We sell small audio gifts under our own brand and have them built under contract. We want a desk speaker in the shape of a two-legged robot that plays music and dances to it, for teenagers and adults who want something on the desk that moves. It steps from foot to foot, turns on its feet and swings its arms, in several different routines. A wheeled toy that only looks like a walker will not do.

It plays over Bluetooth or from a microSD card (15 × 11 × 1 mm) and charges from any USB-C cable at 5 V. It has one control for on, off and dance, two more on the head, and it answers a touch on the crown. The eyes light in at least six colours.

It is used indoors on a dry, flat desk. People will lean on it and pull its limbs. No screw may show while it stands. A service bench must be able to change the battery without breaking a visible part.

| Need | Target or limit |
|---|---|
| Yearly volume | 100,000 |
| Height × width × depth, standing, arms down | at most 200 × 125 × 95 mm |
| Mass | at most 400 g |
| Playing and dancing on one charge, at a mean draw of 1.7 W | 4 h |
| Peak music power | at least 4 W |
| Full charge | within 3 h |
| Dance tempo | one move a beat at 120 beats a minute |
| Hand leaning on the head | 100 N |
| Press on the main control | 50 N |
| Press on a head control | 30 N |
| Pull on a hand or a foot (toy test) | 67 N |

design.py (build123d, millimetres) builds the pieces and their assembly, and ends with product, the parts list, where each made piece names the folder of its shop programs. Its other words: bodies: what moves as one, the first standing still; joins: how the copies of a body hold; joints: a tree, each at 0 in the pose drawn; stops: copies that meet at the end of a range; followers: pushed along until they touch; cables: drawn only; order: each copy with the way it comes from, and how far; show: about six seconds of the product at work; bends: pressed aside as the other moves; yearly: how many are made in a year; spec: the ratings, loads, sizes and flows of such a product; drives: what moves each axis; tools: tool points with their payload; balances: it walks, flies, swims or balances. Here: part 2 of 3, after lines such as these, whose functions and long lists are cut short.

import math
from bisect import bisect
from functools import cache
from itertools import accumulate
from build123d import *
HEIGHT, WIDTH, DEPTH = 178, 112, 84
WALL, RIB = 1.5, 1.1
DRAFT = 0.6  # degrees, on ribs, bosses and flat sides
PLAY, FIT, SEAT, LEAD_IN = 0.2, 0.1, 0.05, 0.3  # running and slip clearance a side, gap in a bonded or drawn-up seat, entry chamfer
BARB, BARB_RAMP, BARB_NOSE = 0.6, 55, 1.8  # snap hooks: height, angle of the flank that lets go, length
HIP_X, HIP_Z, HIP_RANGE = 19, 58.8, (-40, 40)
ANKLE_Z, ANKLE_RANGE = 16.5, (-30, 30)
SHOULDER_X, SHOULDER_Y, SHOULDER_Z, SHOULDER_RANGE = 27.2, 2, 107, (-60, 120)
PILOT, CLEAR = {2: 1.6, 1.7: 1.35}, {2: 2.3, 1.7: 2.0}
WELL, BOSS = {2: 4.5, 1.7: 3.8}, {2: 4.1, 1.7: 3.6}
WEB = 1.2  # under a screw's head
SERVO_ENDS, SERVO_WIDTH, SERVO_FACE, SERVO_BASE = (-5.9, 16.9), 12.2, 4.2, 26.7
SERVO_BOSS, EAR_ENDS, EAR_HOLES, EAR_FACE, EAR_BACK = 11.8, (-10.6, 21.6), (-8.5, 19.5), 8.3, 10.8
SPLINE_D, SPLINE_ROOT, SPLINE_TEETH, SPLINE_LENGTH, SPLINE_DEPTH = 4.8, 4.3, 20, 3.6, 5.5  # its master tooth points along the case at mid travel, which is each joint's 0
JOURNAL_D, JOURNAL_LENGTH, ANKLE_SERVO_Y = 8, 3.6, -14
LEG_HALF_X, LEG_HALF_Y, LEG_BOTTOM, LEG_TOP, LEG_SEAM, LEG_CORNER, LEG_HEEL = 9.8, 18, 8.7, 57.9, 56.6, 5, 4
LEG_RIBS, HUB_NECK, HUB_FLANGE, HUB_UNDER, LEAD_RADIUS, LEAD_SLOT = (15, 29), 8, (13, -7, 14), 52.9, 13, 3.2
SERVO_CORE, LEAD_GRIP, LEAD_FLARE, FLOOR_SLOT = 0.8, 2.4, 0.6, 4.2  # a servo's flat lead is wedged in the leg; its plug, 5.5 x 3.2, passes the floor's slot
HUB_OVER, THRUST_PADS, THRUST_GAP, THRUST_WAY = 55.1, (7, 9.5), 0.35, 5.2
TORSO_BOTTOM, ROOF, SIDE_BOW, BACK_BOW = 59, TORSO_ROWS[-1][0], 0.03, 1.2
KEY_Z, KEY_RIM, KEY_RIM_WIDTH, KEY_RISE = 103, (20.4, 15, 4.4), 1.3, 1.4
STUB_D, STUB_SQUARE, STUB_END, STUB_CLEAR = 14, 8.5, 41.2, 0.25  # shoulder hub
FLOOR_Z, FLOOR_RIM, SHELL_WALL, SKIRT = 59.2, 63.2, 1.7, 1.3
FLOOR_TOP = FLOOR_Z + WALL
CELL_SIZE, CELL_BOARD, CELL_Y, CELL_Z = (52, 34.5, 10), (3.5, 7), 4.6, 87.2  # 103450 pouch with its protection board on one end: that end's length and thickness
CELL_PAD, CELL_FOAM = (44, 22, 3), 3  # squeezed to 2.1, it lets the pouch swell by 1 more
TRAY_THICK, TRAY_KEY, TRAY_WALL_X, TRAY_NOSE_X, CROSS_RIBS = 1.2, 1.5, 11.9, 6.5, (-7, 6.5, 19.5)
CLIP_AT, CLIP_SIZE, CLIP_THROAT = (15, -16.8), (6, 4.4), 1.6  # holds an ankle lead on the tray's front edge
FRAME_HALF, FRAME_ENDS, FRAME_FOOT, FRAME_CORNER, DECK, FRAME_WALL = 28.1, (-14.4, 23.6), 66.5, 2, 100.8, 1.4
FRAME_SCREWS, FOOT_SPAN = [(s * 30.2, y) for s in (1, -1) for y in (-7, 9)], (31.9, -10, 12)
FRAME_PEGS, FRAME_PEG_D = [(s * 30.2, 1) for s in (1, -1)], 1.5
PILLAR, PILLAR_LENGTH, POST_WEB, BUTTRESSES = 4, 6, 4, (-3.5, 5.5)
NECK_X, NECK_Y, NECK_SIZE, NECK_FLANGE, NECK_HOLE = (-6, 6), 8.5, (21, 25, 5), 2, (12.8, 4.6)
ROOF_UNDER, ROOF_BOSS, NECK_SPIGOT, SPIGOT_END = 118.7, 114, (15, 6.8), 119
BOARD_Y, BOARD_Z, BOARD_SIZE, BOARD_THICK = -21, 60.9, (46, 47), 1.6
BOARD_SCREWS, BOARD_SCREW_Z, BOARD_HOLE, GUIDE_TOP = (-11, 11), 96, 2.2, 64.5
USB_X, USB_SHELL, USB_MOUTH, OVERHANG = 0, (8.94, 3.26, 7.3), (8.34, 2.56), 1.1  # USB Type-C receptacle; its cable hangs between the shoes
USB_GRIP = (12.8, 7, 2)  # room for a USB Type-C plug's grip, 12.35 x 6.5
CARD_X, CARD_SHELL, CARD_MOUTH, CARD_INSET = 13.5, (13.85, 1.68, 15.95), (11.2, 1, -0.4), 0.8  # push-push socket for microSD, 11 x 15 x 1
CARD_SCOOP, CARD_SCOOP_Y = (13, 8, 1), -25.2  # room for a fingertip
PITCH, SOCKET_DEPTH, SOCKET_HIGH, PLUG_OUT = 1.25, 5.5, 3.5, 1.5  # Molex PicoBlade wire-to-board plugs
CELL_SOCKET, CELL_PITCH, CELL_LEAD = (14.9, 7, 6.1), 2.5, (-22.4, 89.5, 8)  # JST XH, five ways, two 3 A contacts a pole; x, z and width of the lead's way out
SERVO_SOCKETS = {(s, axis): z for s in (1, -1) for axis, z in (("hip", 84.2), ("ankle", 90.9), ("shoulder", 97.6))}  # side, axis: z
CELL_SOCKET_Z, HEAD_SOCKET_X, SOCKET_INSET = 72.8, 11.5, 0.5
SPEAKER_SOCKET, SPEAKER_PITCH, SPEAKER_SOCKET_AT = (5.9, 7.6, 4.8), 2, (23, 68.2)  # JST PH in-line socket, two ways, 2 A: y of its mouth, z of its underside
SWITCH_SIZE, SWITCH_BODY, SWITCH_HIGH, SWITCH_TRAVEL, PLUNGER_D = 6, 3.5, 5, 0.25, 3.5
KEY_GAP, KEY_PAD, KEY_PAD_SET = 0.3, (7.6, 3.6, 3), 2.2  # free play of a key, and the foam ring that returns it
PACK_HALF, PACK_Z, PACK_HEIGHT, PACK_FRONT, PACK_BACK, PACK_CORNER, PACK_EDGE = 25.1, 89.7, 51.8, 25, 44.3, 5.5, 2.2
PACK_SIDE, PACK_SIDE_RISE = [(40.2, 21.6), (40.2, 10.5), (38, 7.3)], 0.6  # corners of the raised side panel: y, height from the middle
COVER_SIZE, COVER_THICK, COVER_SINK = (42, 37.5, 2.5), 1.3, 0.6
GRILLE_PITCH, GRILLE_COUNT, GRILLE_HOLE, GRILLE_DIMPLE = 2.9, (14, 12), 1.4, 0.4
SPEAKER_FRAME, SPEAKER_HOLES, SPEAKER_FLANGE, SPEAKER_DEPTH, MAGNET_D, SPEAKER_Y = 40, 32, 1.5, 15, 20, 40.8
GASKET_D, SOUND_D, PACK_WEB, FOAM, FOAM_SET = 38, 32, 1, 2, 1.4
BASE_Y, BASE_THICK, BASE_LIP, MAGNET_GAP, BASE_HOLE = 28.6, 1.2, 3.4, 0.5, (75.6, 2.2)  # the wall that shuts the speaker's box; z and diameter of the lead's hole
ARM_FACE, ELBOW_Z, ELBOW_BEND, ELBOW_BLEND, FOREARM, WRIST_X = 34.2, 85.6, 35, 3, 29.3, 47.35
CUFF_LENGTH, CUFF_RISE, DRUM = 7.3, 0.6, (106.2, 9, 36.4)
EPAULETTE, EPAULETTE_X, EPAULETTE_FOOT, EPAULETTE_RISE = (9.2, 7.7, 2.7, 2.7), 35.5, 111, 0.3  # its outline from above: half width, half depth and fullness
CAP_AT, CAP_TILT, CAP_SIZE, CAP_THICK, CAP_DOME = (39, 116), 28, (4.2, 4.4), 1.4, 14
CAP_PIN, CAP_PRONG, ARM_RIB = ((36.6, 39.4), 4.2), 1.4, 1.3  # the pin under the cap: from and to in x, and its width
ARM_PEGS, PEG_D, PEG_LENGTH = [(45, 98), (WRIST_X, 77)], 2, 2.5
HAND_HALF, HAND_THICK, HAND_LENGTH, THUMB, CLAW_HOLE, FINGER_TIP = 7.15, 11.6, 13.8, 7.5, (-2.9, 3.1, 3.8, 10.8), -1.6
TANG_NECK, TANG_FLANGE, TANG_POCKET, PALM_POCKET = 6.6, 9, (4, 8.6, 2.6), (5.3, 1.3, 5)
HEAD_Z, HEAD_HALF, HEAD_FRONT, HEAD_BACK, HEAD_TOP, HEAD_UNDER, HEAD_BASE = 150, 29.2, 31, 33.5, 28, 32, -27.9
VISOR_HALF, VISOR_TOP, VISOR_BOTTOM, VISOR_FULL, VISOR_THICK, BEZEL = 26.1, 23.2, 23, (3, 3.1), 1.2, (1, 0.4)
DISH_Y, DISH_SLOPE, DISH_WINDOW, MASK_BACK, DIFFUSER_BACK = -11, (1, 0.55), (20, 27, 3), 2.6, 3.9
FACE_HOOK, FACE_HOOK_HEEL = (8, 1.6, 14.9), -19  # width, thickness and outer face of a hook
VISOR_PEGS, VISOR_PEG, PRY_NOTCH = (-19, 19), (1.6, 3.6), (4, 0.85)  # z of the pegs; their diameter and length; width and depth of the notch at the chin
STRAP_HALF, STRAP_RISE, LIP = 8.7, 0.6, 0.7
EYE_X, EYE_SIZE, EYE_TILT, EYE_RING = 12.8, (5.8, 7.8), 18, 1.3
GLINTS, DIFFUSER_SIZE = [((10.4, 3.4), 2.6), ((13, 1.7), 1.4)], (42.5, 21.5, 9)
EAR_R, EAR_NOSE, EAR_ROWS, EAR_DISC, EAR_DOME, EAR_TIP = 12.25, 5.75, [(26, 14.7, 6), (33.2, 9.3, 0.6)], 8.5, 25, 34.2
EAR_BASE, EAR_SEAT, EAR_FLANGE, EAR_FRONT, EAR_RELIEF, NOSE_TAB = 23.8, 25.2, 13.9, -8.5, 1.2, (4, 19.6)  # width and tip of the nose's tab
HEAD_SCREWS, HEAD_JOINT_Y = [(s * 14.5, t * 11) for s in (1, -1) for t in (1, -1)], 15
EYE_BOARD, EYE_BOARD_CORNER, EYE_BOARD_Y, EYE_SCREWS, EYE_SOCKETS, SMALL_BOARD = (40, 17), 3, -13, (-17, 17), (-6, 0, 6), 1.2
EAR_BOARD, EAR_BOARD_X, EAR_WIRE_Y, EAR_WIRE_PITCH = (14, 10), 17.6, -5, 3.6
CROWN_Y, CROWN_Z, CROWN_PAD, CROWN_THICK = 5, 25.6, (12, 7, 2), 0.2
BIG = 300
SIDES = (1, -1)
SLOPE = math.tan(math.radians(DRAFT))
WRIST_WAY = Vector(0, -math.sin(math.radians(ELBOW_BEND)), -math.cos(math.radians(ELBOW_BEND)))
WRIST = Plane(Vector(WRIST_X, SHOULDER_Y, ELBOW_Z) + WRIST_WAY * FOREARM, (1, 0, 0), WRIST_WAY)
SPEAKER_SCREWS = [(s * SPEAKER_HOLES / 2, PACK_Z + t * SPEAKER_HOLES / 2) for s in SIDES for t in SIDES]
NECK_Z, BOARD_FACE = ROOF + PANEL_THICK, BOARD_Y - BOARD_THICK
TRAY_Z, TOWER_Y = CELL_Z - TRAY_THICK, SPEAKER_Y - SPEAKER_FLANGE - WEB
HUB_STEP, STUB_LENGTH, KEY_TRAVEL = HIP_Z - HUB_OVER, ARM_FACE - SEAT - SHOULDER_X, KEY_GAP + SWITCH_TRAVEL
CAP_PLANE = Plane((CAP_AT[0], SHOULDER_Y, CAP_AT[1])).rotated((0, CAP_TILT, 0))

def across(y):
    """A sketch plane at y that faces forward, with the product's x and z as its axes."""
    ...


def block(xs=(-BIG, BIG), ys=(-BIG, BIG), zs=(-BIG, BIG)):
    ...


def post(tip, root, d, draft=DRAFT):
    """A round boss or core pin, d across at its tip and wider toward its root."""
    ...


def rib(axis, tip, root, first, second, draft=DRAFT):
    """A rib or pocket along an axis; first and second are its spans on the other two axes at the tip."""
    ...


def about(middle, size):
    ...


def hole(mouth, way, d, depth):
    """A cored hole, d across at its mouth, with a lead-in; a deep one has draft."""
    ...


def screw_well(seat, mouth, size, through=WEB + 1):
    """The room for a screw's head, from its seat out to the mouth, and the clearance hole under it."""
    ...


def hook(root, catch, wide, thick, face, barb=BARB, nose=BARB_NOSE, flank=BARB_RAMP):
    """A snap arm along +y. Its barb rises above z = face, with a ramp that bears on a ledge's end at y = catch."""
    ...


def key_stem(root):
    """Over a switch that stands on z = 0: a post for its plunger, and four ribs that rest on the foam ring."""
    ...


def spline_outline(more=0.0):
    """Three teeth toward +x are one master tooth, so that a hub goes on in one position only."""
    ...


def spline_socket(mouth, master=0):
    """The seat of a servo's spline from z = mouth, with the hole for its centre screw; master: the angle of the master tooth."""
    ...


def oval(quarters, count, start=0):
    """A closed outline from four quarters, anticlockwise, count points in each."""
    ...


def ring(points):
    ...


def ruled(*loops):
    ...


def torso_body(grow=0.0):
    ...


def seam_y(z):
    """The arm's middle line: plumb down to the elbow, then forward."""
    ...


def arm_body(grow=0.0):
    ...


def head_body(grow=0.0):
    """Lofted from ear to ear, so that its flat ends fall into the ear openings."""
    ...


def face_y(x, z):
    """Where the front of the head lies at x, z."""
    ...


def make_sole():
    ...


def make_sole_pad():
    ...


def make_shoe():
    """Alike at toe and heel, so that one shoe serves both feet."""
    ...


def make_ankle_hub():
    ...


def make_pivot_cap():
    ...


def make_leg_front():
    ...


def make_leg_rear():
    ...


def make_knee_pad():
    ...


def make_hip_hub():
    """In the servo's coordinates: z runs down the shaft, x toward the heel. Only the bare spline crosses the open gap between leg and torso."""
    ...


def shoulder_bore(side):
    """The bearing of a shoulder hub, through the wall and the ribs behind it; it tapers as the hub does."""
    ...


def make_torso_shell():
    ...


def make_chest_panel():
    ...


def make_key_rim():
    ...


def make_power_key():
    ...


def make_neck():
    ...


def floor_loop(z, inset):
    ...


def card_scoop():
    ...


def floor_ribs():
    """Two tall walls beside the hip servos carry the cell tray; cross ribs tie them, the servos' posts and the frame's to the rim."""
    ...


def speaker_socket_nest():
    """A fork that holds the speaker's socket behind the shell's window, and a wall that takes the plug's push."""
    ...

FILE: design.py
def make_torso_floor():
    board_half = BOARD_SIZE[0] / 2
    with BuildPart() as floor:
        add(torso_body(-SKIRT - FIT) & block(zs=(FLOOR_Z, FLOOR_RIM)))
        add(ruled(floor_loop(FLOOR_TOP, SKIRT + 1.7), floor_loop(FLOOR_RIM + 1, SKIRT + 1.5)), mode=Mode.SUBTRACT)
        add([*floor_ribs(), speaker_socket_nest()])
        add(rib("Z", TRAY_Z - TRAY_KEY - PLAY, TRAY_Z, about(0, 2 * HIP_X), about(CELL_Y, RIB + 2 * FIT), 5), mode=Mode.SUBTRACT)  # notches for the tray's key
        for s in SIDES:
            add([post((s * HIP_X, y, HIP_Z + EAR_FACE), (s * HIP_X, y, FLOOR_TOP), BOSS[2]) for y in EAR_HOLES])
            add([hole((s * HIP_X, y, HIP_Z + EAR_FACE), (0, 0, -1), PILOT[2], 6.7) for y in EAR_HOLES], mode=Mode.SUBTRACT)
            add(hole((s * HIP_X, 0, FLOOR_TOP), (0, 0, -1), SERVO_BOSS + 2 * FIT, 2), mode=Mode.SUBTRACT)
            # guide for the main board's edge
            add(rib("Z", GUIDE_TOP, FLOOR_TOP, (s * (board_half - 1.2), s * (board_half + 1.5)), about(BOARD_Y - BOARD_THICK / 2, BOARD_THICK + 2.7)))
            add(rib("Z", BOARD_Z, GUIDE_TOP, (s * (board_half - 3), s * (board_half + PLAY)), about(BOARD_Y - BOARD_THICK / 2, BOARD_THICK + 2 * FIT), 1), mode=Mode.SUBTRACT)
        add([post((x, y, FRAME_FOOT), (x, y, FLOOR_TOP), BOSS[1.7]) for x, y in FRAME_SCREWS])
        add([hole((x, y, FRAME_FOOT), (0, 0, -1), PILOT[1.7], 5.8) for x, y in FRAME_SCREWS], mode=Mode.SUBTRACT)
        add([post((x, y, FRAME_FOOT + 2.5), (x, y, FRAME_FOOT), FRAME_PEG_D - 0.5, 5) for x, y in FRAME_PEGS])  # pilots of the frame
        with BuildSketch(Plane.XY.offset(FLOOR_Z)):  # pads on which a leg lands when it is knocked, before the servo's shaft bends
            with Locations([(s * HIP_X, 0) for s in SIDES]):
                Circle(THRUST_PADS[1])
                Circle(THRUST_PADS[0], mode=Mode.SUBTRACT)
                Rectangle(2 * THRUST_PADS[1] + 1, THRUST_WAY, mode=Mode.SUBTRACT)
                Rectangle(THRUST_WAY, 2 * THRUST_PADS[1] + 1, mode=Mode.SUBTRACT)
        extrude(amount=LEG_TOP + THRUST_GAP - FLOOR_Z)
        with BuildSketch(Plane.XY.offset(FLOOR_Z)):
            for s in SIDES:  # the ankle leads swing in these slots
                SlotArc(Edge.make_circle(LEAD_RADIUS, Plane((s * HIP_X, 0, 0)), 270 + HIP_RANGE[0], 270 + HIP_RANGE[1]), FLOOR_SLOT)
            with Locations((USB_X, BOARD_FACE - USB_SHELL[1] / 2)):
                RectangleRounded(USB_SHELL[0] + 2 * PLAY, USB_SHELL[1] + 2 * PLAY, 1.2)
        extrude(amount=WALL, mode=Mode.SUBTRACT)
        with BuildSketch(Plane.XY.offset(FLOOR_Z)):
            with Locations((USB_X, BOARD_FACE - USB_SHELL[1] / 2)):
                RectangleRounded(*USB_GRIP)
        extrude(amount=BOARD_Z - OVERHANG - FLOOR_Z, mode=Mode.SUBTRACT)
        hood = (BOARD_FACE - CARD_SHELL[1] - 2 * PLAY, CARD_SCOOP_Y - CARD_SCOOP[1] / 2 - WEB)
        add(rib("Z", BOARD_Z + CARD_INSET + WEB, FLOOR_TOP, about(CARD_X, CARD_SCOOP[0] + 2 * WEB), hood))
        add(card_scoop(), mode=Mode.SUBTRACT)
    return floor.part


def frame_outside():
    with BuildPart() as outside:
        add(rib("Z", DECK, FRAME_FOOT, (-FRAME_HALF, FRAME_HALF), FRAME_ENDS))
        fillet([e for e in outside.edges() if FRAME_FOOT < e.center().Z - 1 < DECK - 2 and e.center().Y > 0], FRAME_CORNER)
    return outside.part


def board_pillar(x, bottom):
    return rib("Z", DECK, bottom, about(x, PILLAR - 0.1), (BOARD_Y - 1, FRAME_ENDS[0] + 0.5)) & block(ys=(BOARD_Y, 0))


def board_pilots():
    return [hole((x, BOARD_Y, BOARD_SCREW_Z), (0, 1, 0), PILOT[2], 6) for x in BOARD_SCREWS]


def ear_pilots(side):
    return [hole((side * (SHOULDER_X - EAR_BACK), SHOULDER_Y + y, SHOULDER_Z), (-side, 0, 0), PILOT[2], PILLAR_LENGTH + 1) for y in EAR_HOLES]


def make_servo_frame():
    """With the tray under its rims it is a rigid box round the cell: the legs' load passes through its walls, not through the pouch."""
    inside, ears, under = FRAME_HALF - FRAME_WALL, SHOULDER_X - EAR_BACK, DECK - WALL
    bay, rims = (FRAME_ENDS[0] + FRAME_WALL, FRAME_ENDS[1] - FRAME_WALL), CELL_Z + SEAT
    with BuildPart() as frame:
        add(frame_outside())
        with BuildSketch(Plane.XY.offset(FRAME_FOOT)):  # feet
            with Locations((0, (FOOT_SPAN[1] + FOOT_SPAN[2]) / 2)):
                RectangleRounded(2 * FOOT_SPAN[0], FOOT_SPAN[2] - FOOT_SPAN[1], 2.5)
            with Locations(FRAME_SCREWS):
                Circle(CLEAR[1.7] / 2, mode=Mode.SUBTRACT)
            with Locations(FRAME_PEGS):
                Circle((FRAME_PEG_D + FIT) / 2, mode=Mode.SUBTRACT)
        extrude(amount=WALL)
        add([rib("Z", DECK - 3, FRAME_FOOT + WALL, about(0, 2 * FRAME_SCREWS[0][0] + 1), about(y, RIB)) for y in BUTTRESSES])
        add(rib("Z", under, FRAME_FOOT, (-inside, inside), bay), mode=Mode.SUBTRACT)  # bay of the cell
        add(rib("Z", rims, FRAME_FOOT, about(0, 2 * (inside + (under - rims) * SLOPE)), (-DEPTH, DEPTH)), mode=Mode.SUBTRACT)  # open to front and back under the cell
        add(rib("Z", rims + 0.6, rims, (0.6 - inside, inside - 0.6), bay, 45), mode=Mode.SUBTRACT)  # lead-in for the cell
        add(rib("Z", CELL_LEAD[1] + WALL, FRAME_FOOT, about(CELL_LEAD[0], CELL_LEAD[2]), about(FRAME_ENDS[0], 4.5)), mode=Mode.SUBTRACT)  # notch for the cell's lead
        add([*map(shoulder_bore, SIDES)], mode=Mode.SUBTRACT)  # cradles under the shoulder hubs
        for s in SIDES:  # pillars for a shoulder servo's ears
            add([rib("Z", SHOULDER_Z + 2.6, DECK, (s * (ears - PILLAR_LENGTH), s * (ears + 1)), about(SHOULDER_Y + y, PILLAR - 0.1)) & block(xs=(0, s * ears)) for y in EAR_HOLES])
            add(ear_pilots(s), mode=Mode.SUBTRACT)
        add([board_pillar(x, 2 * BOARD_SCREW_Z - DECK) for x in BOARD_SCREWS])
        add(board_pilots(), mode=Mode.SUBTRACT)
        add(rib("Z", DECK + POST_WEB, DECK, (PILLAR_LENGTH - ears - 0.5, ears - PILLAR_LENGTH + 0.5), about(-NECK_Y + 0.8, RIB)))
        for x in NECK_X:  # hollow posts up to the shell's roof, braced to the pillars and the front wall
            add(rib("Z", DECK + POST_WEB, DECK, about(x, RIB), (FRAME_ENDS[0] + 0.1, -NECK_Y)))
            add(post((x, -NECK_Y, ROOF_UNDER), (x, -NECK_Y, DECK), BOSS[2] + 0.8))
            add([hole((x, -NECK_Y, ROOF_UNDER), (0, 0, -1), PILOT[2], 8), post((x, -NECK_Y, DECK + 9.5), (x, -NECK_Y, under), 2.4)], mode=Mode.SUBTRACT)
    return frame.part


def make_cell_tray():
    """A flat plate between the cell and the floor's walls and hip servos, keyed to those walls."""
    (x, y), (wide, deep), lead_x = CLIP_AT, CLIP_SIZE, TRAY_WALL_X - RIB - PLAY
    with BuildPart() as tray:
        with BuildSketch(Plane.XY.offset(TRAY_Z)):
            with Locations((0, sum(FRAME_ENDS) / 2)):
                RectangleRounded(2 * (FRAME_HALF - FRAME_WALL - FIT), FRAME_ENDS[1] - FRAME_ENDS[0], 1)
            with Locations([(s * x, y + 0.3) for s in SIDES]):  # clips for the ankle leads
                RectangleRounded(wide, deep + 1, 1)
            with Locations([(s * x, y) for s in SIDES]):
                SlotOverall(LEAD_GRIP + 2 * FIT, CLIP_THROAT + 2 * PLAY, mode=Mode.SUBTRACT)
                Rectangle(CLIP_THROAT, deep, align=(Align.CENTER, Align.MAX), mode=Mode.SUBTRACT)
        extrude(amount=TRAY_THICK)
        add(rib("Z", TRAY_Z - TRAY_KEY, TRAY_Z, about(0, 2 * TRAY_WALL_X + RIB), about(CELL_Y, RIB - 0.1), 3))
        add([rib("Z", TRAY_Z - TRAY_KEY, TRAY_Z, about(s * lead_x, RIB - 0.1), about(CELL_Y + 5, CELL_PAD[1] + 4), 3) for s in SIDES])
    return tray.part


def make_cell_pad():
    with BuildPart() as pad:
        with BuildSketch():
            RectangleRounded(*CELL_PAD)
        extrude(amount=CELL_FOAM)
    return pad.part


def make_key_pad():
    outer, bore, thick = KEY_PAD
    with BuildPart() as pad:
        with BuildSketch():
            Circle(outer / 2)
            Circle(bore / 2, mode=Mode.SUBTRACT)
        extrude(amount=thick)
    return pad.part


def make_main_board():
    wide, high = BOARD_SIZE
    with BuildPart() as board:
        with BuildSketch():
            RectangleRounded(wide, high, 1, align=(Align.CENTER, Align.MIN))
            with Locations([(x, BOARD_SCREW_Z - BOARD_Z) for x in BOARD_SCREWS]):
                Circle(BOARD_HOLE / 2, mode=Mode.SUBTRACT)
        extrude(amount=BOARD_THICK)
    return board.part


# ---------------------------------------------------------------- backpack
@cache
def pack_body(grow=0.0):
    back, lean = PACK_BACK + grow, (PACK_BACK - PACK_FRONT) * SLOPE
    with BuildPart() as pack:
        add(rib("Y", back, PACK_FRONT - 3, about(0, 2 * (PACK_HALF + grow - lean)), about(PACK_Z, PACK_HEIGHT + 2 * (grow - lean))))
        fillet(pack.edges().group_by(Axis.Y)[-1].filter_by(Axis.X), PACK_CORNER + grow)
        fillet([e for e in pack.edges() if abs(e.center().X) > 1 and e.center().Y > PACK_FRONT], PACK_EDGE + grow)
    return pack.part


def make_backpack():
    inside, seat = SPEAKER_Y + FOAM_SET, SPEAKER_Y + PACK_WEB
    with BuildPart() as sides:
        with BuildSketch(Plane.YZ) as outline:
            Polygon((PACK_FRONT, PACK_Z - PACK_SIDE[0][1] - 0.2), *((y, PACK_Z - z) for y, z in PACK_SIDE), *((y, PACK_Z + z) for y, z in PACK_SIDE[::-1]),
                    (PACK_FRONT, PACK_Z + PACK_SIDE[0][1] + 0.2), align=None)
            fillet([v for v in outline.vertices() if v.X > PACK_FRONT + 1], 2.2)
        extrude(amount=WIDTH / 2, both=True)
        add(pack_body(PACK_SIDE_RISE), mode=Mode.INTERSECT)
    with BuildPart() as room:
        add(pack_body(-WALL) & block(ys=(0, inside)))
        add([post((x, SPEAKER_Y, z), (x, PACK_BACK, z), WELL[2] + 2) for x, z in SPEAKER_SCREWS], mode=Mode.SUBTRACT)
        for s in SIDES:  # ribs that centre the speaker's frame
            reach = (s * (SPEAKER_FRAME / 2 + 0.2), s * PACK_HEIGHT)
            add([rib("Y", SPEAKER_Y - 3, PACK_BACK, reach, about(PACK_Z, RIB), 1), rib("Y", SPEAKER_Y - 3, PACK_BACK, about(0, RIB), [PACK_Z + r for r in reach], 1)], mode=Mode.SUBTRACT)
    with BuildPart() as pack:
        add([pack_body(), sides.part])
        add(room.part, mode=Mode.SUBTRACT)
        add(torso_body(0.1), mode=Mode.SUBTRACT)
        with BuildSketch(across(PACK_BACK)):
            with Locations((0, PACK_Z)):
                RectangleRounded(COVER_SIZE[0] + 0.2, COVER_SIZE[1] + 0.2, COVER_SIZE[2] + 0.1)
        extrude(amount=COVER_SINK, mode=Mode.SUBTRACT)
        add(post((0, SPEAKER_Y, PACK_Z), (0, PACK_BACK, PACK_Z), SOUND_D, 0), mode=Mode.SUBTRACT)
        add([screw_well((x, seat, z), (x, PACK_BACK, z), 2) for x, z in SPEAKER_SCREWS], mode=Mode.SUBTRACT)
    return pack.part


def base_room():
    """The speaker's side of the backpack base: a shallow tray, with a cup round the magnet."""
    less = 2 * (WALL + BASE_THICK + 0.2)
    with BuildPart() as room:
        with BuildSketch(across(BASE_Y + BASE_THICK)):
            with Locations((0, PACK_Z)):
                RectangleRounded(2 * PACK_HALF - less, PACK_HEIGHT - less, 0.8)
        extrude(amount=-BASE_LIP, taper=-2)
        add(post((0, SPEAKER_Y - SPEAKER_DEPTH - MAGNET_GAP, PACK_Z), (0, BASE_Y + BASE_LIP, PACK_Z), MAGNET_D + 2 * MAGNET_GAP, 1))
    return room.part


def make_backpack_base():
    """Cemented into the backpack, it makes a closed box of it. Its towers press the speaker on the gasket and sit over the shell's bosses.."""
    cup = SPEAKER_Y - SPEAKER_DEPTH - MAGNET_GAP - BASE_THICK
    with BuildPart() as base:
        add(pack_body(-WALL - FIT) & block(ys=(BASE_Y, BASE_Y + BASE_LIP)))
        add(post((0, cup, PACK_Z), (0, BASE_Y, PACK_Z), MAGNET_D + 2 * (MAGNET_GAP + BASE_THICK), 1))
        add(base_room(), mode=Mode.SUBTRACT)
        add([post((x, TOWER_Y + WEB, z), (x, BASE_Y + BASE_THICK, z), WELL[2] + 2 * RIB) for x, z in SPEAKER_SCREWS])
        add([screw_well((x, TOWER_Y, z), (x, BASE_Y, z), 2) + hole((x, BASE_Y, z), (0, 1, 0), WELL[2] + PLAY, 1) for x, z in SPEAKER_SCREWS], mode=Mode.SUBTRACT)
        add(hole((0, BASE_Y, BASE_HOLE[0]), (0, 1, 0), BASE_HOLE[1], BASE_LIP), mode=Mode.SUBTRACT)  # the lead is sealed in it with hot-melt
    return base.part


def make_speaker_cover():
    """Holes in staggered rows; those of the border and the corners are blind."""
    columns, rows = GRILLE_COUNT
    places = [at.position for less in (0, 1) for at in GridLocations(GRILLE_PITCH, GRILLE_PITCH, columns - less, rows - less)]
    steps = lambda at: (columns - round(2 * abs(at.X) / GRILLE_PITCH), rows - round(2 * abs(at.Y) / GRILLE_PITCH))  # half pitches from the side and from the top
    through = [at for at in places if min(steps(at)) > 1 and sum(steps(at)) > 6]  # an open hole nearer the corner would bare a screw's head
    with BuildPart() as cover:
        with BuildSketch():
            RectangleRounded(*COVER_SIZE)
        extrude(amount=COVER_THICK)
        chamfer(cover.faces().sort_by(Axis.Z)[-1].edges(), 0.4)
        for spots, depth in ((through, COVER_THICK), ([at for at in places if at not in through], GRILLE_DIMPLE)):
            with BuildSketch(Plane.XY.offset(COVER_THICK)):
                with Locations(spots):
                    Circle(GRILLE_HOLE / 2)
            extrude(amount=-depth, mode=Mode.SUBTRACT)
    return cover.part


def make_speaker_gasket():
    with BuildPart() as gasket:
        with BuildSketch():
            Circle(GASKET_D / 2)
            Circle(SOUND_D / 2, mode=Mode.SUBTRACT)
        extrude(amount=FOAM)
    return gasket.part


# ---------------------------------------------------------------- arm
def pin_slot(side):
    """Half of the way of the cap's pin through the shoulder hub."""
    (inner, outer), wide = CAP_PIN
    return rib("Y", 0, side * STUB_D, about(0, wide + FIT), (inner - FIT - SHOULDER_X, outer + FIT - SHOULDER_X))


def make_shoulder_hub():
    """In the servo's coordinates: z runs out along the shaft. Its skirt lands on the servo's case when the arm is knocked."""
    mouth, neck, end = STUB_CLEAR, STUB_LENGTH, STUB_END - SHOULDER_X
    with BuildPart() as hub:
        add(post((0, 0, mouth), (0, 0, neck), STUB_D - 0.1))  # journal in the torso's wall
        chamfer(hub.faces().sort_by(Axis.Z)[0].edges(), LEAD_IN)
        with BuildSketch(Plane.XY.offset(neck)):  # square that drives the arm
            Rectangle(STUB_SQUARE, STUB_SQUARE)
        extrude(amount=end - neck, taper=DRAFT)
        chamfer(hub.faces().sort_by(Axis.Z)[-1].edges(), LEAD_IN)
        with BuildPart(mode=Mode.SUBTRACT):  # cored ring
            add(post((0, 0, neck - WALL), (0, 0, mouth), STUB_D - 2 * WALL - 0.8, 1))
            add(post((0, 0, mouth), (0, 0, neck), SPLINE_D + 2.4, 1), mode=Mode.SUBTRACT)
        add([spline_socket(mouth), post((0, 0, SPLINE_LENGTH + WEB), (0, 0, end), WELL[2]), *map(pin_slot, SIDES)], mode=Mode.SUBTRACT)
    return hub.part


def over_shoulder(level=0.0, lean=1):
    """All above the cap's seat, which has draft both ways from the seam."""
    reach = 15
    with BuildPart() as above:
        with BuildSketch(Plane.YZ):
            Polygon((0, level), (reach, level - lean * reach * SLOPE), (reach, reach), (-reach, reach), (-reach, level - lean * reach * SLOPE), align=None)
        extrude(amount=reach, both=True)
    return CAP_PLANE.location * above.part


def prong_gap():
    return block((0, CAP_PIN[0][1] + 0.5), about(SHOULDER_Y, CAP_PIN[1] - 2 * CAP_PRONG), (SHOULDER_Z - STUB_D, SHOULDER_Z + STUB_SQUARE / 2 + 1))


def make_shoulder_cap():
    """The oval on the shoulder heads a split pin that holds the arm on its hub; turned round, it is the other arm's."""
    (inner, outer), wide = CAP_PIN
    ramp, catch = BARB / math.tan(math.radians(BARB_RAMP)), SHOULDER_Z - STUB_SQUARE / 2 + 0.1
    flank = [(wide / 2, CAP_AT[1] + 2), (wide / 2, catch), (wide / 2 + BARB, catch - ramp), (wide / 2 + BARB, catch - ramp - 0.3), (wide / 2 - 0.1, catch - BARB_NOSE)]
    with BuildPart() as cap:
        with BuildSketch(CAP_PLANE.offset(-1)):
            Ellipse(*CAP_SIZE)
        extrude(amount=CAP_THICK + 2)
        with Locations(CAP_PLANE.offset(CAP_THICK - CAP_DOME)):
            Sphere(CAP_DOME, rotation=(0, 90, 0), mode=Mode.INTERSECT)
        add(over_shoulder(0.02, -1), mode=Mode.INTERSECT)
        with BuildPart():
            with BuildSketch(Plane.YZ.offset(inner)):
                Polygon(*((SHOULDER_Y + s * y, z) for s in SIDES for y, z in flank[::-s]), align=None)
            extrude(amount=outer - inner, dir=(1, 0, 0))
            add([prong_gap(), over_shoulder(0.3)], mode=Mode.SUBTRACT)
    return cap.part


def at_wrist(**spans):
    return WRIST.location * block(**spans)


def arm_inboard(x):
    """All that lies on the torso's side of the arm's flat, which has draft both ways from the seam."""
    with BuildPart() as wedge:
        with BuildSketch():
            Polygon((x, SHOULDER_Y), (x + 50 * SLOPE, SHOULDER_Y + 50), (0, SHOULDER_Y + 50), (0, SHOULDER_Y - 50), (x + 50 * SLOPE, SHOULDER_Y - 50), align=None)
        extrude(amount=HEIGHT)
    return wedge.part


def before_seam():
    """All that lies in front of the arm's middle line."""
    end = WRIST.origin + WRIST_WAY * 40
    with BuildPart() as front:
        with BuildSketch(Plane.YZ) as outline:
            Polygon((SHOULDER_Y, ELBOW_Z), (SHOULDER_Y, HEIGHT), (-DEPTH, HEIGHT), (-DEPTH, end.Z), (end.Y, end.Z), align=None)
            fillet(outline.vertices().sort_by_distance((SHOULDER_Y, ELBOW_Z))[0], 3 * ELBOW_BLEND)
        extrude(amount=WIDTH)
    return front.part


@cache
def arm_outside():
    with BuildPart() as epaulette:
        with BuildSketch(Plane((EPAULETTE_X, SHOULDER_Y, EPAULETTE_FOOT))):  # its upright edge makes a blunt step on the sloping shoulder
            add(Face(ring(oval([EPAULETTE] * 4, 5, 10))))
        extrude(amount=ROOF - EPAULETTE_FOOT)
        add(arm_body(EPAULETTE_RISE), mode=Mode.INTERSECT)
    with BuildPart() as arm:
        add(arm_body())
        add(epaulette.part)
        add(arm_body(CUFF_RISE) & at_wrist(zs=(-CUFF_LENGTH, 1)))
        add(post((ARM_FACE - 1, SHOULDER_Y, DRUM[0]), (DRUM[2], SHOULDER_Y, DRUM[0]), 2 * DRUM[1], 0))
        add([arm_inboard(ARM_FACE), over_shoulder(), at_wrist(zs=(0, 30))], mode=Mode.SUBTRACT)
    return arm.part


def arm_room(wall=WALL):
    """The flat toward the torso is thicker: the cap's pin bears on it."""
    return arm_body(-wall) - arm_inboard(ARM_FACE + wall / WALL * (CAP_PIN[0][0] - FIT - ARM_FACE)) - over_shoulder(-wall)


def hub_rib(side):
    """The second wall round the hub's square, beyond the cap's pin."""
    x = CAP_PIN[0][1] + 2 * FIT
    return rib("Y", SHOULDER_Y, SHOULDER_Y + side * 12, (x, x + ARM_RIB), (SHOULDER_Z - STUB_SQUARE, ROOF))


def hub_square():
    return rib("X", STUB_END + PLAY, ARM_FACE - 1, *(about(middle, STUB_SQUARE + FIT / 2) for middle in (SHOULDER_Y, SHOULDER_Z)))


def pin_hole():
    (inner, outer), wide = CAP_PIN
    return block((inner - FIT - SEAT, outer + FIT + SEAT), about(SHOULDER_Y, wide + 2 * (BARB + FIT)), (SHOULDER_Z, ROOF))


def wrist_slot(less=0.0):
    return at_wrist(xs=about(0, TANG_NECK + 2 * (FIT - less)), ys=(-20, HAND_THICK / 2 + FIT), zs=(-WALL, 0))


def arm_bosses(side, d):
    return [post((x, seam_y(z), z), (x, seam_y(z) + side * 14, z), d) for x, z in ARM_PEGS]


@cache
def make_left_arm_front():
    with BuildPart() as room:
        add(arm_room())
        add([at_wrist(zs=(-WALL, 30)), hub_rib(-1), *arm_bosses(-1, PEG_D + 2.2)], mode=Mode.SUBTRACT)
    with BuildPart() as arm:
        add(arm_outside() & (before_seam() + at_wrist(zs=(-WALL, 30))))  # the end of the cuff belongs to this half
        add(room.part, mode=Mode.SUBTRACT)
        add([post((x, seam_y(z), z), (x, seam_y(z) - 3, z), PEG_D + 2.2) for x, z in ARM_PEGS])
        add([hub_square(), pin_hole(), wrist_slot()], mode=Mode.SUBTRACT)
        add([hole((x, seam_y(z), z), (0, -1, 0), PEG_D + 2 * FIT, 3 * PEG_LENGTH) for x, z in ARM_PEGS], mode=Mode.SUBTRACT)
    return arm.part


@cache
def make_left_arm_rear():
    with BuildPart() as arm:
        add(arm_outside() - before_seam())
        add(at_wrist(zs=(-WALL, 30)) - wrist_slot(SEAT), mode=Mode.SUBTRACT)
        add([arm_room() - hub_rib(1), hub_square(), pin_hole()], mode=Mode.SUBTRACT)
        add([boss & arm_body(-WALL / 2) for boss in arm_bosses(1, PEG_D + 0.5)])
        add([post((x, seam_y(z) - PEG_LENGTH, z), (x, seam_y(z), z), PEG_D - 0.1, 1) for x, z in ARM_PEGS])
    return arm.part


def make_right_arm_front():
    with BuildPart() as arm:
        add(mirror(make_left_arm_front(), Plane.YZ, mode=Mode.PRIVATE))
    return arm.part


def make_right_arm_rear():
    with BuildPart() as arm:
        add(mirror(make_left_arm_rear(), Plane.YZ, mode=Mode.PRIVATE))
    return arm.part


def hand_pockets():
    """The cored tang, and a pocket in the palm on each side of it."""
    wide, long, deep = TANG_POCKET
    x, narrow, reach = PALM_POCKET
    return [rib("Z", deep, -HAND_LENGTH - 5, about(0, wide), about(0, long), 1), *(rib("Z", reach, -HAND_LENGTH - 5, about(s * x, narrow), about(0, long)) for s in SIDES)]


def make_hand():
    """z runs out from the wrist, x toward the long finger; turned over, it is the other hand."""
    left, right, palm, hook = CLAW_HOLE
    neck, flange, behind = TANG_NECK / 2, TANG_FLANGE / 2, -WALL - FIT
    with BuildPart() as hand:
        with BuildSketch(Plane.XZ) as claw:
            Polygon((-HAND_HALF, SEAT), (HAND_HALF, SEAT), (HAND_HALF, HAND_LENGTH), (FINGER_TIP, HAND_LENGTH), (FINGER_TIP, hook), (right, hook),
                    (right, palm), (left, palm), (left, THUMB), (-HAND_HALF, THUMB), align=None)
            fillet([v for v in claw.vertices() if v.Y == palm], 2.6)
            fillet([v for v in claw.vertices() if v.Y >= THUMB], 0.9)
        extrude(amount=HAND_THICK / 2, taper=DRAFT)
        chamfer([e for e in hand.faces().sort_by(Axis.Y)[0].edges() if e.center().Z > 0.5], 0.5)
        with BuildSketch(Plane.XZ):  # tang that the cuff traps
            Polygon((-flange, behind - WALL), (flange, behind - WALL), (flange, behind), (neck, behind), (neck, 1), (-neck, 1), (-neck, behind), (-flange, behind), align=None)
        extrude(amount=HAND_THICK / 2 - PLAY, taper=DRAFT)
        mirror(about=Plane.XZ)
        add(hand_pockets(), mode=Mode.SUBTRACT)
    return hand.part


# ---------------------------------------------------------------- head
@cache
def face_dish(grow=0.0, slopes=DISH_SLOPE, floor=DISH_Y):
    """The funnel that passes through the visor's edge: the seat of visor and mask."""
    upper, lower = ((VISOR_HALF, high, full, full) for high, full in zip((VISOR_TOP, VISOR_BOTTOM), VISOR_FULL))
    edge = [Vector(x, face_y(x, z), z) for x, z in oval((upper, upper, lower, lower), 10, 30)]
    loops = [[], []]
    for i, p in enumerate(edge):
        along = edge[(i + 1) % len(edge)] - edge[i - 1]
        out = Vector(along.Z, 0, -along.X).normalized()
        lean = Vector(out.X * slopes[0], -1, out.Z * slopes[1])
        for loop, y in zip(loops, (-HEAD_FRONT - 3, floor + grow)):
            loop.append(p + out * grow * lean.length + lean * (p.Y - y))
    return ruled(*loops)


def head_flats(half, bottom, top):
    """Flat sides, floor and crown, with draft both ways from the seam."""
    reach, less = 50, 50 * SLOPE
    front, rear = (rib("Y", s * reach, 0, (less - half, half - less), (bottom + less, top - less)) for s in SIDES)
    return front + rear

@cache
def head_room(wall=WALL):
    return head_body(-wall) & head_flats(EAR_SEAT + WALL - wall, HEAD_BASE + wall, CROWN_Z + WALL - wall)


def head_outside(grow=0.0):
    return head_body(grow) & head_flats(WIDTH / 2, HEAD_BASE - grow, HEIGHT / 2)


def ear_loop(x, radius, nose):
    """A drop whose point faces backward."""
    turns = [180 * t * (0.45 + 0.55 * abs(t)) for t in (k / 16 - 1 for k in range(32))]
    reaches = [radius + nose * math.exp(-(abs(turn) / 28) ** 1.6) for turn in turns]
    return [(x, r * math.cos(math.radians(turn)), r * math.sin(math.radians(turn))) for turn, r in zip(turns, reaches)]


def ear_opening(side):
    return ruled(*(ear_loop(side * x, EAR_R + PLAY, EAR_NOSE) for x in (EAR_BASE - 0.4, WIDTH / 2)))


def neck_opening():
    with BuildPart() as opening:
        with BuildSketch(Plane.XY.offset(HEAD_BASE + WALL + 0.5)):
            RectangleRounded(NECK_SIZE[0] + 2 * FIT, NECK_SIZE[1] + 2 * FIT, NECK_SIZE[2])
        extrude(amount=-25)
    return opening.part


def make_head_front():
    back, (long, high) = DISH_Y + WALL, EAR_BOARD
    with BuildPart() as head:
        add(head_outside() & block(ys=(-BIG, 0)))
        add(head_body(BEZEL[1]) & face_dish(BEZEL[0], (-0.03, -0.03), -8))  # lip round the visor
        add(head_room() - face_dish(WALL), mode=Mode.SUBTRACT)
        add(face_dish(), mode=Mode.SUBTRACT)
        add(head_outside(-0.7) & block(ys=(-LIP - 0.1, 1)), mode=Mode.SUBTRACT)  # rebate for the rear shell's lip
        add([*map(ear_opening, SIDES), neck_opening()], mode=Mode.SUBTRACT)
        for s in SIDES:  # guides of an ear board, tied to the screw tubes
            middle = s * (EAR_BOARD_X + SMALL_BOARD / 2)
            add([rib("Y", long / 2 - 1, back - 0.5, about(middle, SMALL_BOARD + 2.8), (t * (high / 2 - 1), t * (high / 2 + 1.4))) for t in SIDES])
            add([rib("Y", long / 2 - 1, back - 0.5, about(middle - s * (SMALL_BOARD + 1.6) / 2, 1.2), (t * high / 2, t * (high / 2 + 4.5))) for t in SIDES])
            add(rib("Y", -long / 2 - FIT, long / 2, about(middle, SMALL_BOARD + FIT), about(0, high + 2 * FIT)), mode=Mode.SUBTRACT)
        for x, z in HEAD_SCREWS:
            add(post((x, HEAD_JOINT_Y + 0.8, z), (x, DISH_Y + 0.5, z), WELL[2] + 2 * RIB))
            add(screw_well((x, HEAD_JOINT_Y - WEB, z), (x, DISH_Y - 2, z), 2), mode=Mode.SUBTRACT)
            add(post((x, HEAD_JOINT_Y, z), (x, HEAD_JOINT_Y + 1, z), BOSS[2] + 0.1, 10), mode=Mode.SUBTRACT)
        for x in EYE_SCREWS:
            add(post((x, EYE_BOARD_Y, 0), (x, DISH_Y + 0.5, 0), BOSS[1.7] + 0.4))
            add(post((x, back + 2, 0), (x, back - 0.5, 0), BOSS[1.7]))
            add(hole((x, EYE_BOARD_Y, 0), (0, 1, 0), PILOT[1.7], 6), mode=Mode.SUBTRACT)
        with BuildSketch(across(back)):  # way of the leads, with a ledge for each hook of the face mask
            RectangleRounded(*DISH_WINDOW)
            Rectangle(FACE_HOOK[0] + 2 * PLAY, 2 * (FACE_HOOK[2] + FIT))
        extrude(amount=2 * WALL, mode=Mode.SUBTRACT)
    return head.part


def make_head_rear():
    with BuildPart() as room:
        add(head_room())
        add([post((x, HEAD_JOINT_Y, z), (x, HEAD_BACK, z), BOSS[2]) for x, z in HEAD_SCREWS], mode=Mode.SUBTRACT)
        add([rib("Y", NOSE_TAB[1] + 2 * PLAY, EAR_R, (s * (EAR_BASE - 4), s * (EAR_SEAT - PLAY)), about(0, NOSE_TAB[0] + 4 * PLAY)) for s in SIDES])  # seats of the ears' nose tabs
        add([rib("Y", EAR_BOARD[0] / 2 + FIT, HEAD_BACK, (s * (EAR_BOARD_X - 1), s * (EAR_BOARD_X + 3)), about(0, RIB)) for s in SIDES], mode=Mode.SUBTRACT)  # behind the ear boards
    with BuildPart() as head:
        add(head_outside() & block(ys=(0, BIG)))
        add(head_body(STRAP_RISE) & rib("Y", HEAD_BACK + 2, 4, (-WIDTH, WIDTH), about(0, 2 * STRAP_HALF - 0.4)))  # strap from ear to ear
        add(head_outside(-0.8) & block(ys=(-LIP, 1)))
        add(room.part, mode=Mode.SUBTRACT)
        add([*map(ear_opening, SIDES), neck_opening()], mode=Mode.SUBTRACT)
        add([hole((x, HEAD_JOINT_Y, z), (0, 1, 0), PILOT[2], 9) for x, z in HEAD_SCREWS], mode=Mode.SUBTRACT)
    return head.part


def ear_body(inset=0.0, base=EAR_BASE):
    skirt = ruled(ear_loop(base, EAR_R - inset, EAR_NOSE), ear_loop(EAR_TIP, EAR_R - inset - 0.15, EAR_NOSE))
    (x0, r0, nose0), (x1, r1, nose1) = EAR_ROWS
    far = (base - 1 - x0) / (x1 - x0)
    return skirt & ruled(ear_loop(base - 1 - inset, r0 + (r1 - r0) * far - inset * 0.6, nose0 + (nose1 - nose0) * far), ear_loop(x1 - inset, r1 - inset * 0.6, nose1))


def ear_relief():
    """The front of an ear key's skirt is cut back, clear of the face dish."""
    xs = (0, EAR_BASE + EAR_RELIEF)
    return block(xs, (-BIG, EAR_FRONT)) + block(xs, (-BIG, -EAR_R / 2), about(0, 2 * EAR_DISC - 1))


def make_ear_key():
    rim = EAR_ROWS[1][0]
    with BuildPart() as ear:
        with BuildSketch(Plane.YZ.offset(EAR_BASE)):  # flange and nose tab behind the head's wall, on which the key rocks
            Circle(EAR_FLANGE)
            Rectangle(NOSE_TAB[1], NOSE_TAB[0], align=(Align.MIN, Align.CENTER))
        extrude(amount=WALL)
        add(head_flats(EAR_SEAT - SEAT, -BIG, BIG), mode=Mode.INTERSECT)
        split(bisect_by=across(EAR_FRONT), keep=Keep.BOTTOM)
        add(ear_body())
        add(ear_relief(), mode=Mode.SUBTRACT)
        add(ear_body(WALL, EAR_BASE - 1) & block(xs=(0, rim - 1.8)), mode=Mode.SUBTRACT)
        with BuildSketch():  # groove round the disc
            Polygon((rim + 0.5, 0), (rim - 0.5, 0), (rim - 0.5, EAR_DISC - 0.2), (rim + 0.5, EAR_DISC + 0.4), align=None)
        revolve(axis=Axis.X, mode=Mode.SUBTRACT)
        with BuildPart():  # domed disc
            with Locations((EAR_TIP - EAR_DOME, 0, 0)):
                Sphere(EAR_DOME, rotation=(0, 0, 180))
            add(post((EAR_TIP + 1, 0, 0), (rim - 1, 0, 0), 2 * EAR_DISC - 1, 0), mode=Mode.INTERSECT)
        add(Plane.YZ.offset(EAR_BOARD_X + SMALL_BOARD).location * key_stem(rim - 1.2 - EAR_BOARD_X - SMALL_BOARD))
    return ear.part


def eye_prism(side, grow=0.0):
    with BuildPart() as eye:
        with BuildSketch(across(DISH_Y)):
            with Locations((side * EYE_X, 0)):
                Ellipse(EYE_SIZE[0] + grow, EYE_SIZE[1] + grow, rotation=side * EYE_TILT)
        extrude(amount=HEAD_FRONT)
    return eye.part


def glints(side, more=0.0):
    return [post((side * x, -HEAD_FRONT - 2, z), (side * x, DISH_Y, z), d + more, 0) for (x, z), d in GLINTS]


def diffuser_prism(grow, taper):
    with BuildPart() as prism:
        with BuildSketch(across(EYE_BOARD_Y - 3)):
            RectangleRounded(DIFFUSER_SIZE[0] + 2 * grow, DIFFUSER_SIZE[1] + 2 * grow, DIFFUSER_SIZE[2] + grow)
        extrude(amount=HEAD_FRONT / 2, taper=taper)
    return prism.part


def pry_notch():
    """A gap at the chin, along the dish, in which a blade gets behind the face."""
    wide, deep = PRY_NOTCH
    return block(about(0, wide), zs=(-HEAD_UNDER, VISOR_PEGS[0] - VISOR_PEG[0] / 2)) - face_dish(-deep)


def visor_pegs(more=0.0, start=VISOR_THICK / 2):
    """They locate the visor on the mask, and are cemented from behind, where nothing shows."""
    d, long = VISOR_PEG
    return [post((0, face_y(0, z) + long + 10 * more, z), (0, face_y(0, z) + start, z), d + more) for z in VISOR_PEGS]


def make_visor():
    with BuildPart() as visor:
        add(head_body(0.1) & face_dish(-SEAT))
        add([head_body(-VISOR_THICK), pry_notch()], mode=Mode.SUBTRACT)
        add(visor_pegs())
    return visor.part


def make_face_mask():
    with BuildPart() as baffle:  # wall round the diffuser that keeps the light from the head
        add(diffuser_prism(RIB + 0.35, -1) & head_body(0.5 - MASK_BACK))
        add([diffuser_prism(0.35, 1), head_body(-DIFFUSER_BACK - 2)], mode=Mode.SUBTRACT)
    with BuildPart() as mask:
        add(head_body(-VISOR_THICK - 0.1) & face_dish(-SEAT))
        add(head_body(-MASK_BACK), mode=Mode.SUBTRACT)
        add(baffle.part)
        wide, thick, face = FACE_HOOK
        arm = hook(-HEAD_FRONT, DISH_Y + WALL, *FACE_HOOK) + rib("Y", FACE_HOOK_HEEL, -HEAD_FRONT, about(0, wide + PLAY), (face - thick / 2, face + BARB))
        add([(Rot(0, turn, 0) * arm) & head_body(0.5 - MASK_BACK) for turn in (0, 180)])  # hooks that hold the face in the head
        add([*(eye_prism(s, EYE_RING + FIT) for s in SIDES), *visor_pegs(FIT, 0), pry_notch()], mode=Mode.SUBTRACT)
    return mask.part


def make_eye_diffuser():
    """A milky plate whose rings and dots stand up through the mask and the pupils."""
    with BuildPart() as lights:
        for s in SIDES:
            add(eye_prism(s, EYE_RING) - eye_prism(s))
            add(glints(s))
        add(head_body(-VISOR_THICK - 0.1), mode=Mode.INTERSECT)
    with BuildPart() as diffuser:
        add(diffuser_prism(0, 0) & head_body(-MASK_BACK - SEAT))
        add(lights.part)
        add(head_body(-DIFFUSER_BACK), mode=Mode.SUBTRACT)
    return diffuser.part


def pupil(side):
    with BuildPart() as disc:
        add(eye_prism(side, -FIT) & head_body(-VISOR_THICK - 0.1))
        add([head_body(-MASK_BACK), *glints(side, 2 * FIT)], mode=Mode.SUBTRACT)
    return disc.part


def make_left_pupil():
    return pupil(1)


def make_right_pupil():
    return pupil(-1)


def make_crown_pad():
    with BuildPart() as pad:
        with BuildSketch():
            RectangleRounded(*CROWN_PAD)
        extrude(amount=CROWN_THICK)
    return pad.part


def make_eye_board():
    with BuildPart() as board:
        with BuildSketch():
            RectangleRounded(*EYE_BOARD, EYE_BOARD_CORNER)
            with Locations([(x, 0) for x in EYE_SCREWS]):
                Circle(CLEAR[1.7] / 2, mode=Mode.SUBTRACT)
        extrude(amount=SMALL_BOARD)
    return board.part


def make_ear_board():
    with BuildPart() as board:
        with BuildSketch():
            RectangleRounded(*EAR_BOARD, 1)
        extrude(amount=SMALL_BOARD)
    return board.part


# ---------------------------------------------------------------- bought parts
def servo_case(ears):
    with BuildPart() as case:
        with BuildSketch(Plane.XY.offset(-SERVO_BASE)):
            with Locations((sum(SERVO_ENDS) / 2, 0)):
                RectangleRounded(SERVO_ENDS[1] - SERVO_ENDS[0], SERVO_WIDTH, 0.6)
        extrude(amount=SERVO_BASE - SERVO_FACE)
        add([post((0, 0, 0), (0, 0, -SERVO_FACE), SERVO_BOSS - 0.05, 0), post((6, 0, -2.1), (6, 0, -SERVO_FACE), 5.6, 0)])
        if ears:
            with BuildSketch(Plane.XY.offset(-EAR_BACK)):
                with Locations((sum(EAR_ENDS) / 2, 0)):
                    RectangleRounded(EAR_ENDS[1] - EAR_ENDS[0], SERVO_WIDTH - 0.4, 1)
                with Locations([(x, 0) for x in EAR_HOLES]):
                    Circle(1.1, mode=Mode.SUBTRACT)
            extrude(amount=EAR_BACK - EAR_FACE)
        add(post((0, 0, 0), (0, 0, -SERVO_FACE), SPLINE_D + 0.1, 0), mode=Mode.SUBTRACT)
    return case.part


def make_servo_case():
    return servo_case(True)


def make_ankle_servo_case():
    return servo_case(False)


def make_servo_output():
    with BuildPart() as output:
        add(post((0, 0, 0), (0, 0, SEAT - SERVO_FACE), SPLINE_D, 0))
        extrude(spline_outline(), SPLINE_LENGTH)
        add(post((0, 0, SPLINE_LENGTH), (0, 0, SPLINE_LENGTH - SPLINE_DEPTH), PILOT[2], 0), mode=Mode.SUBTRACT)
    return output.part


def make_cell():
    (long, wide, thick), (end, end_thick) = CELL_SIZE, CELL_BOARD
    with BuildPart() as cell:
        add(block((end - long / 2, long / 2), about(0, wide), (0, thick)))
        fillet(cell.edges().filter_by(Axis.X), 2)
        add(block((-long / 2, end - long / 2), about(0, wide - 1), (0.5, 0.5 + end_thick)))  # protection board, taped on the sealed end
    return cell.part


def make_speaker():
    """Its face lies on z = 0 and looks along +z."""
    with BuildPart() as speaker:
        with BuildSketch():
            RectangleRounded(SPEAKER_FRAME, SPEAKER_FRAME, 4)
            with GridLocations(SPEAKER_HOLES, SPEAKER_HOLES, 2, 2):
                Circle(1.2, mode=Mode.SUBTRACT)
        extrude(amount=-SPEAKER_FLANGE)
        with BuildSketch(Plane.XZ):  # basket and magnet
            Polygon((0, -SPEAKER_DEPTH), (MAGNET_D / 2, -SPEAKER_DEPTH), (MAGNET_D / 2, -9), (13, -9), (18, -SPEAKER_FLANGE), (0, -SPEAKER_FLANGE), align=None)
        revolve()
        with BuildSketch(Plane.XZ):  # cone and dust cap
            Polygon((0, -2.5), (4, -3), (6.5, -4.5), (SOUND_D / 2 - 1, 0), (0, 0), align=None)
        revolve(mode=Mode.SUBTRACT)
    return speaker.part


def make_switch_body():
    with BuildPart() as body:
        Box(SWITCH_SIZE, SWITCH_SIZE, SWITCH_BODY, align=(Align.CENTER, Align.CENTER, Align.MIN))
        add(block(*[about(0, PLUNGER_D + SEAT)] * 2, (SWITCH_BODY - 1 - SWITCH_TRAVEL, SWITCH_BODY)), mode=Mode.SUBTRACT)
    return body.part


def make_switch_plunger():
    with BuildPart() as plunger:
        add(block(*[about(0, PLUNGER_D)] * 2, (SWITCH_BODY - 1, SWITCH_BODY)))
        add(post((0, 0, SWITCH_HIGH), (0, 0, SWITCH_BODY), PLUNGER_D - 0.2, 0))
    return plunger.part


def socket_size(ways):
    return 3 + PITCH * (ways - 1), SOCKET_DEPTH, SOCKET_HIGH


def plug(wide, deep, high, grip=0.04):
    """A plug with its key, as it sits in its socket: the mouth lies on x = 0 and looks along +x."""
    with BuildPart() as body:
        add(block((-0.6 * deep, SEAT), about(0, wide - 1.2 + grip), (0.6, high - 0.9)))
        add(block((SEAT, PLUG_OUT), about(0, wide), (0.2, high - 0.1)))
        add(block((-0.6 * deep, 0), about(0, 1), (high - 0.9, high - 0.5)))
    return body.part


def socket(wide, deep, high):
    with BuildPart() as body:
        add(block((-deep, 0), about(0, wide), (0, high)))
        add(plug(wide, deep, high, 0), mode=Mode.SUBTRACT)
    return body.part


def make_usb_socket():
    """USB Type-C: the mouth lies on y = 0 and looks along -y."""
    wide, high, deep = USB_SHELL
    with BuildPart() as usb:
        with BuildSketch(Plane.XZ):
            with Locations((0, high / 2)):
                RectangleRounded(wide, high, 1.3)
        extrude(amount=-deep)
        with BuildSketch(Plane.XZ):
            with Locations((0, high / 2)):
                SlotOverall(*USB_MOUTH)
                Rectangle(6.7, 0.7, mode=Mode.SUBTRACT)
        extrude(amount=-6.2, mode=Mode.SUBTRACT)
    return usb.part


def make_card_socket():
    """The mouth lies on y = 0 and looks along -y; a push on the card sends it 4 further out."""
    wide, high, deep = CARD_SHELL
    with BuildPart() as holder:
        add(block(about(0, wide), (0, deep), (0, high)))
        add(block(about(CARD_MOUTH[2], CARD_MOUTH[0]), (0, deep - 2), about(high / 2, CARD_MOUTH[1])), mode=Mode.SUBTRACT)
    return holder.part


def make_screw(d, length):
    """A pan head tapping screw with a cross recess."""
    r, rim, top = d / 2, 0.95 * d, 0.83 * d
    with BuildPart() as screw:
        with BuildSketch(Plane.XZ):
            Polygon((0, -length), (0.1 * d, -length), (r, 0.8 * d - length), (r, 0), (rim, 0), (rim, 0.55 * top), (0.66 * rim, top), (0, top), align=None)
        revolve()
        with BuildSketch(Plane.XY.offset(top)):
            Rectangle(d, d / 5)
            Rectangle(d / 5, d)
        extrude(amount=-top / 2, mode=Mode.SUBTRACT)
    return screw.part


# ---------------------------------------------------------------- places
UP, DOWN, FORE, AFT = (0, 0, 1), (0, 0, -1), (0, -1, 0), (0, 1, 0)


def place(origin, z_way=UP, x_way=None):
    return Plane(origin=origin, x_dir=x_way, z_dir=z_way).location


HEAD = Location((0, 0, HEAD_Z))
LEGS = [Location((s * HIP_X, 0, 0)) for s in SIDES]
FEET = [Location((s * HIP_X, 0, 0), (0, 0, 90 - 90 * s)) for s in SIDES]
HIPS = [place((s * HIP_X, 0, HIP_Z), DOWN, AFT) for s in SIDES]
ANKLES = [place((s * HIP_X, ANKLE_SERVO_Y, ANKLE_Z), FORE, UP) for s in SIDES]
SHOULDERS = [place((s * SHOULDER_X, SHOULDER_Y, SHOULDER_Z), (s, 0, 0), AFT) for s in SIDES]
CAPS = [Pos(0, SHOULDER_Y) * Rot(0, 0, 90 - 90 * s) * Pos(0, -SHOULDER_Y) for s in SIDES]
WRISTS = [place((s * WRIST_X, WRIST.origin.Y, WRIST.origin.Z), WRIST_WAY, (s, 0, 0)) for s in SIDES]
MAIN_BOARD = place((0, BOARD_Y, BOARD_Z), FORE, (1, 0, 0))
EYES = place((0, EYE_BOARD_Y, HEAD_Z), FORE, (1, 0, 0))
EAR_BOARDS = [place((s * EAR_BOARD_X, 0, HEAD_Z), (s, 0, 0), AFT) for s in SIDES]
SWITCHES = [place((0, BOARD_FACE, KEY_Z), FORE, (1, 0, 0)), *(board * Pos(0, 0, SMALL_BOARD) for board in EAR_BOARDS)]
CROWN = place((0, CROWN_Y, HEAD_Z + CROWN_Z - CROWN_Y * SLOPE), (0, -SLOPE, -1), (1, 0, 0))


def edge_socket(side, z):
    return place((side * (BOARD_SIZE[0] / 2 - SOCKET_INSET), BOARD_FACE, z), FORE, (side, 0, 0))


def eye_socket(x, way):
    return place((x, EYE_BOARD_Y - SMALL_BOARD, HEAD_Z + way * (EYE_BOARD[1] / 2 - SOCKET_INSET)), FORE, (0, 0, way))


THREE_WAY = [edge_socket(side, z) for (side, _), z in SERVO_SOCKETS.items()]
TWO_WAY = [eye_socket(x, 1) for x in EYE_SOCKETS]
EIGHT_WAY = [place((HEAD_SOCKET_X, BOARD_FACE, BOARD_Z + BOARD_SIZE[1] - SOCKET_INSET), FORE, UP), eye_socket(0, -1)]
CELL_WAY, SPEAKER_WAY = edge_socket(-1, CELL_SOCKET_Z), place((0, *SPEAKER_SOCKET_AT), UP, AFT)

if __name__ == "__main__":
    sole, sole_pad, shoe, ankle_hub, pivot_cap = make_sole(), make_sole_pad(), make_shoe(), make_ankle_hub(), make_pivot_cap()
    leg_front, leg_rear, knee_pad, hip_hub, shoulder_hub = make_leg_front(), make_leg_rear(), make_knee_pad(), make_hip_hub(), make_shoulder_hub()
    hand, shoulder_cap, ear_key, ear_board = make_hand(), make_shoulder_cap(), make_ear_key(), make_ear_board()
    key_pad = make_key_pad()
    servo, ankle_servo, output = make_servo_case(), make_ankle_servo_case(), make_servo_output()
    switch, plunger = make_switch_body(), make_switch_plunger()
    sockets, plugs = ({ways: part(*socket_size(ways)) for ways in (2, 3, 8)} for part in (socket, plug))
    small, short, middle, long = make_screw(1.7, 6), make_screw(2, 6), make_screw(2, 8), make_screw(2, 10)
    assembly = Compound(children=[
        Location() * make_torso_floor(),  # Torso floor-1
        Location() * make_servo_frame(),  # Servo frame-1
        Location() * make_torso_shell(),  # Torso shell-1
        Location() * make_chest_panel(),  # Chest panel-1
        Location() * make_power_key(),  # Power key-1
        Location() * make_key_rim(),  # Key rim-1
        Location() * make_neck(),  # Neck-1
        Location() * make_backpack(),  # Backpack-1
        Location() * make_backpack_base(),  # Backpack base-1
        place((0, PACK_BACK - COVER_SINK, PACK_Z), AFT, (1, 0, 0)) * make_speaker_cover(),  # Speaker cover-1
        place((0, SPEAKER_Y, PACK_Z), AFT, (1, 0, 0)) * make_speaker_gasket(),  # Speaker gasket-1
        place((0, SPEAKER_Y, PACK_Z), AFT, (1, 0, 0)) * make_speaker(),  # Speaker-1
        Location((0, CELL_Y, CELL_Z)) * make_cell(),  # Cell-1
        Location((0, CELL_Y, CELL_Z + CELL_SIZE[2])) * make_cell_pad(),  # Cell pad-1
        Location() * make_cell_tray(),  # Cell tray-1
        MAIN_BOARD * make_main_board(),  # Main board-1
        MAIN_BOARD * Location((USB_X, -OVERHANG, BOARD_THICK)) * make_usb_socket(),  # USB socket-1
        MAIN_BOARD * Location((CARD_X, CARD_INSET, BOARD_THICK)) * make_card_socket(),  # Card socket-1
        *[at * switch for at in SWITCHES],  # Switch body
        *[at * plunger for at in SWITCHES],  # Switch plunger
        *[at * Pos(0, 0, SWITCH_BODY) * key_pad for at in SWITCHES],  # Key pad
        *[at * sockets[3] for at in THREE_WAY],  # Servo socket
        *[at * plugs[3] for at in THREE_WAY],  # Servo plug
        *[at * sockets[2] for at in TWO_WAY],  # Two-way socket
        *[at * plugs[2] for at in TWO_WAY],  # Two-way plug
        *[at * sockets[8] for at in EIGHT_WAY],  # Head socket
        *[at * plugs[8] for at in EIGHT_WAY],  # Head plug
        CELL_WAY * socket(*CELL_SOCKET),  # Cell socket-1
        CELL_WAY * plug(*CELL_SOCKET),  # Cell plug-1
        SPEAKER_WAY * socket(*SPEAKER_SOCKET),  # Speaker socket-1
        SPEAKER_WAY * plug(*SPEAKER_SOCKET),  # Speaker plug-1
        *[at * servo for at in HIPS + SHOULDERS],  # Servo case
        *[at * output for at in HIPS + SHOULDERS],  # Servo output
        *[at * ankle_servo for at in ANKLES],  # Ankle servo case
        *[at * output for at in ANKLES],  # Ankle servo output
        *[at * hip_hub for at in HIPS],  # Hip hub
        *[at * leg_front for at in LEGS],  # Leg front
        *[at * leg_rear for at in LEGS],  # Leg rear
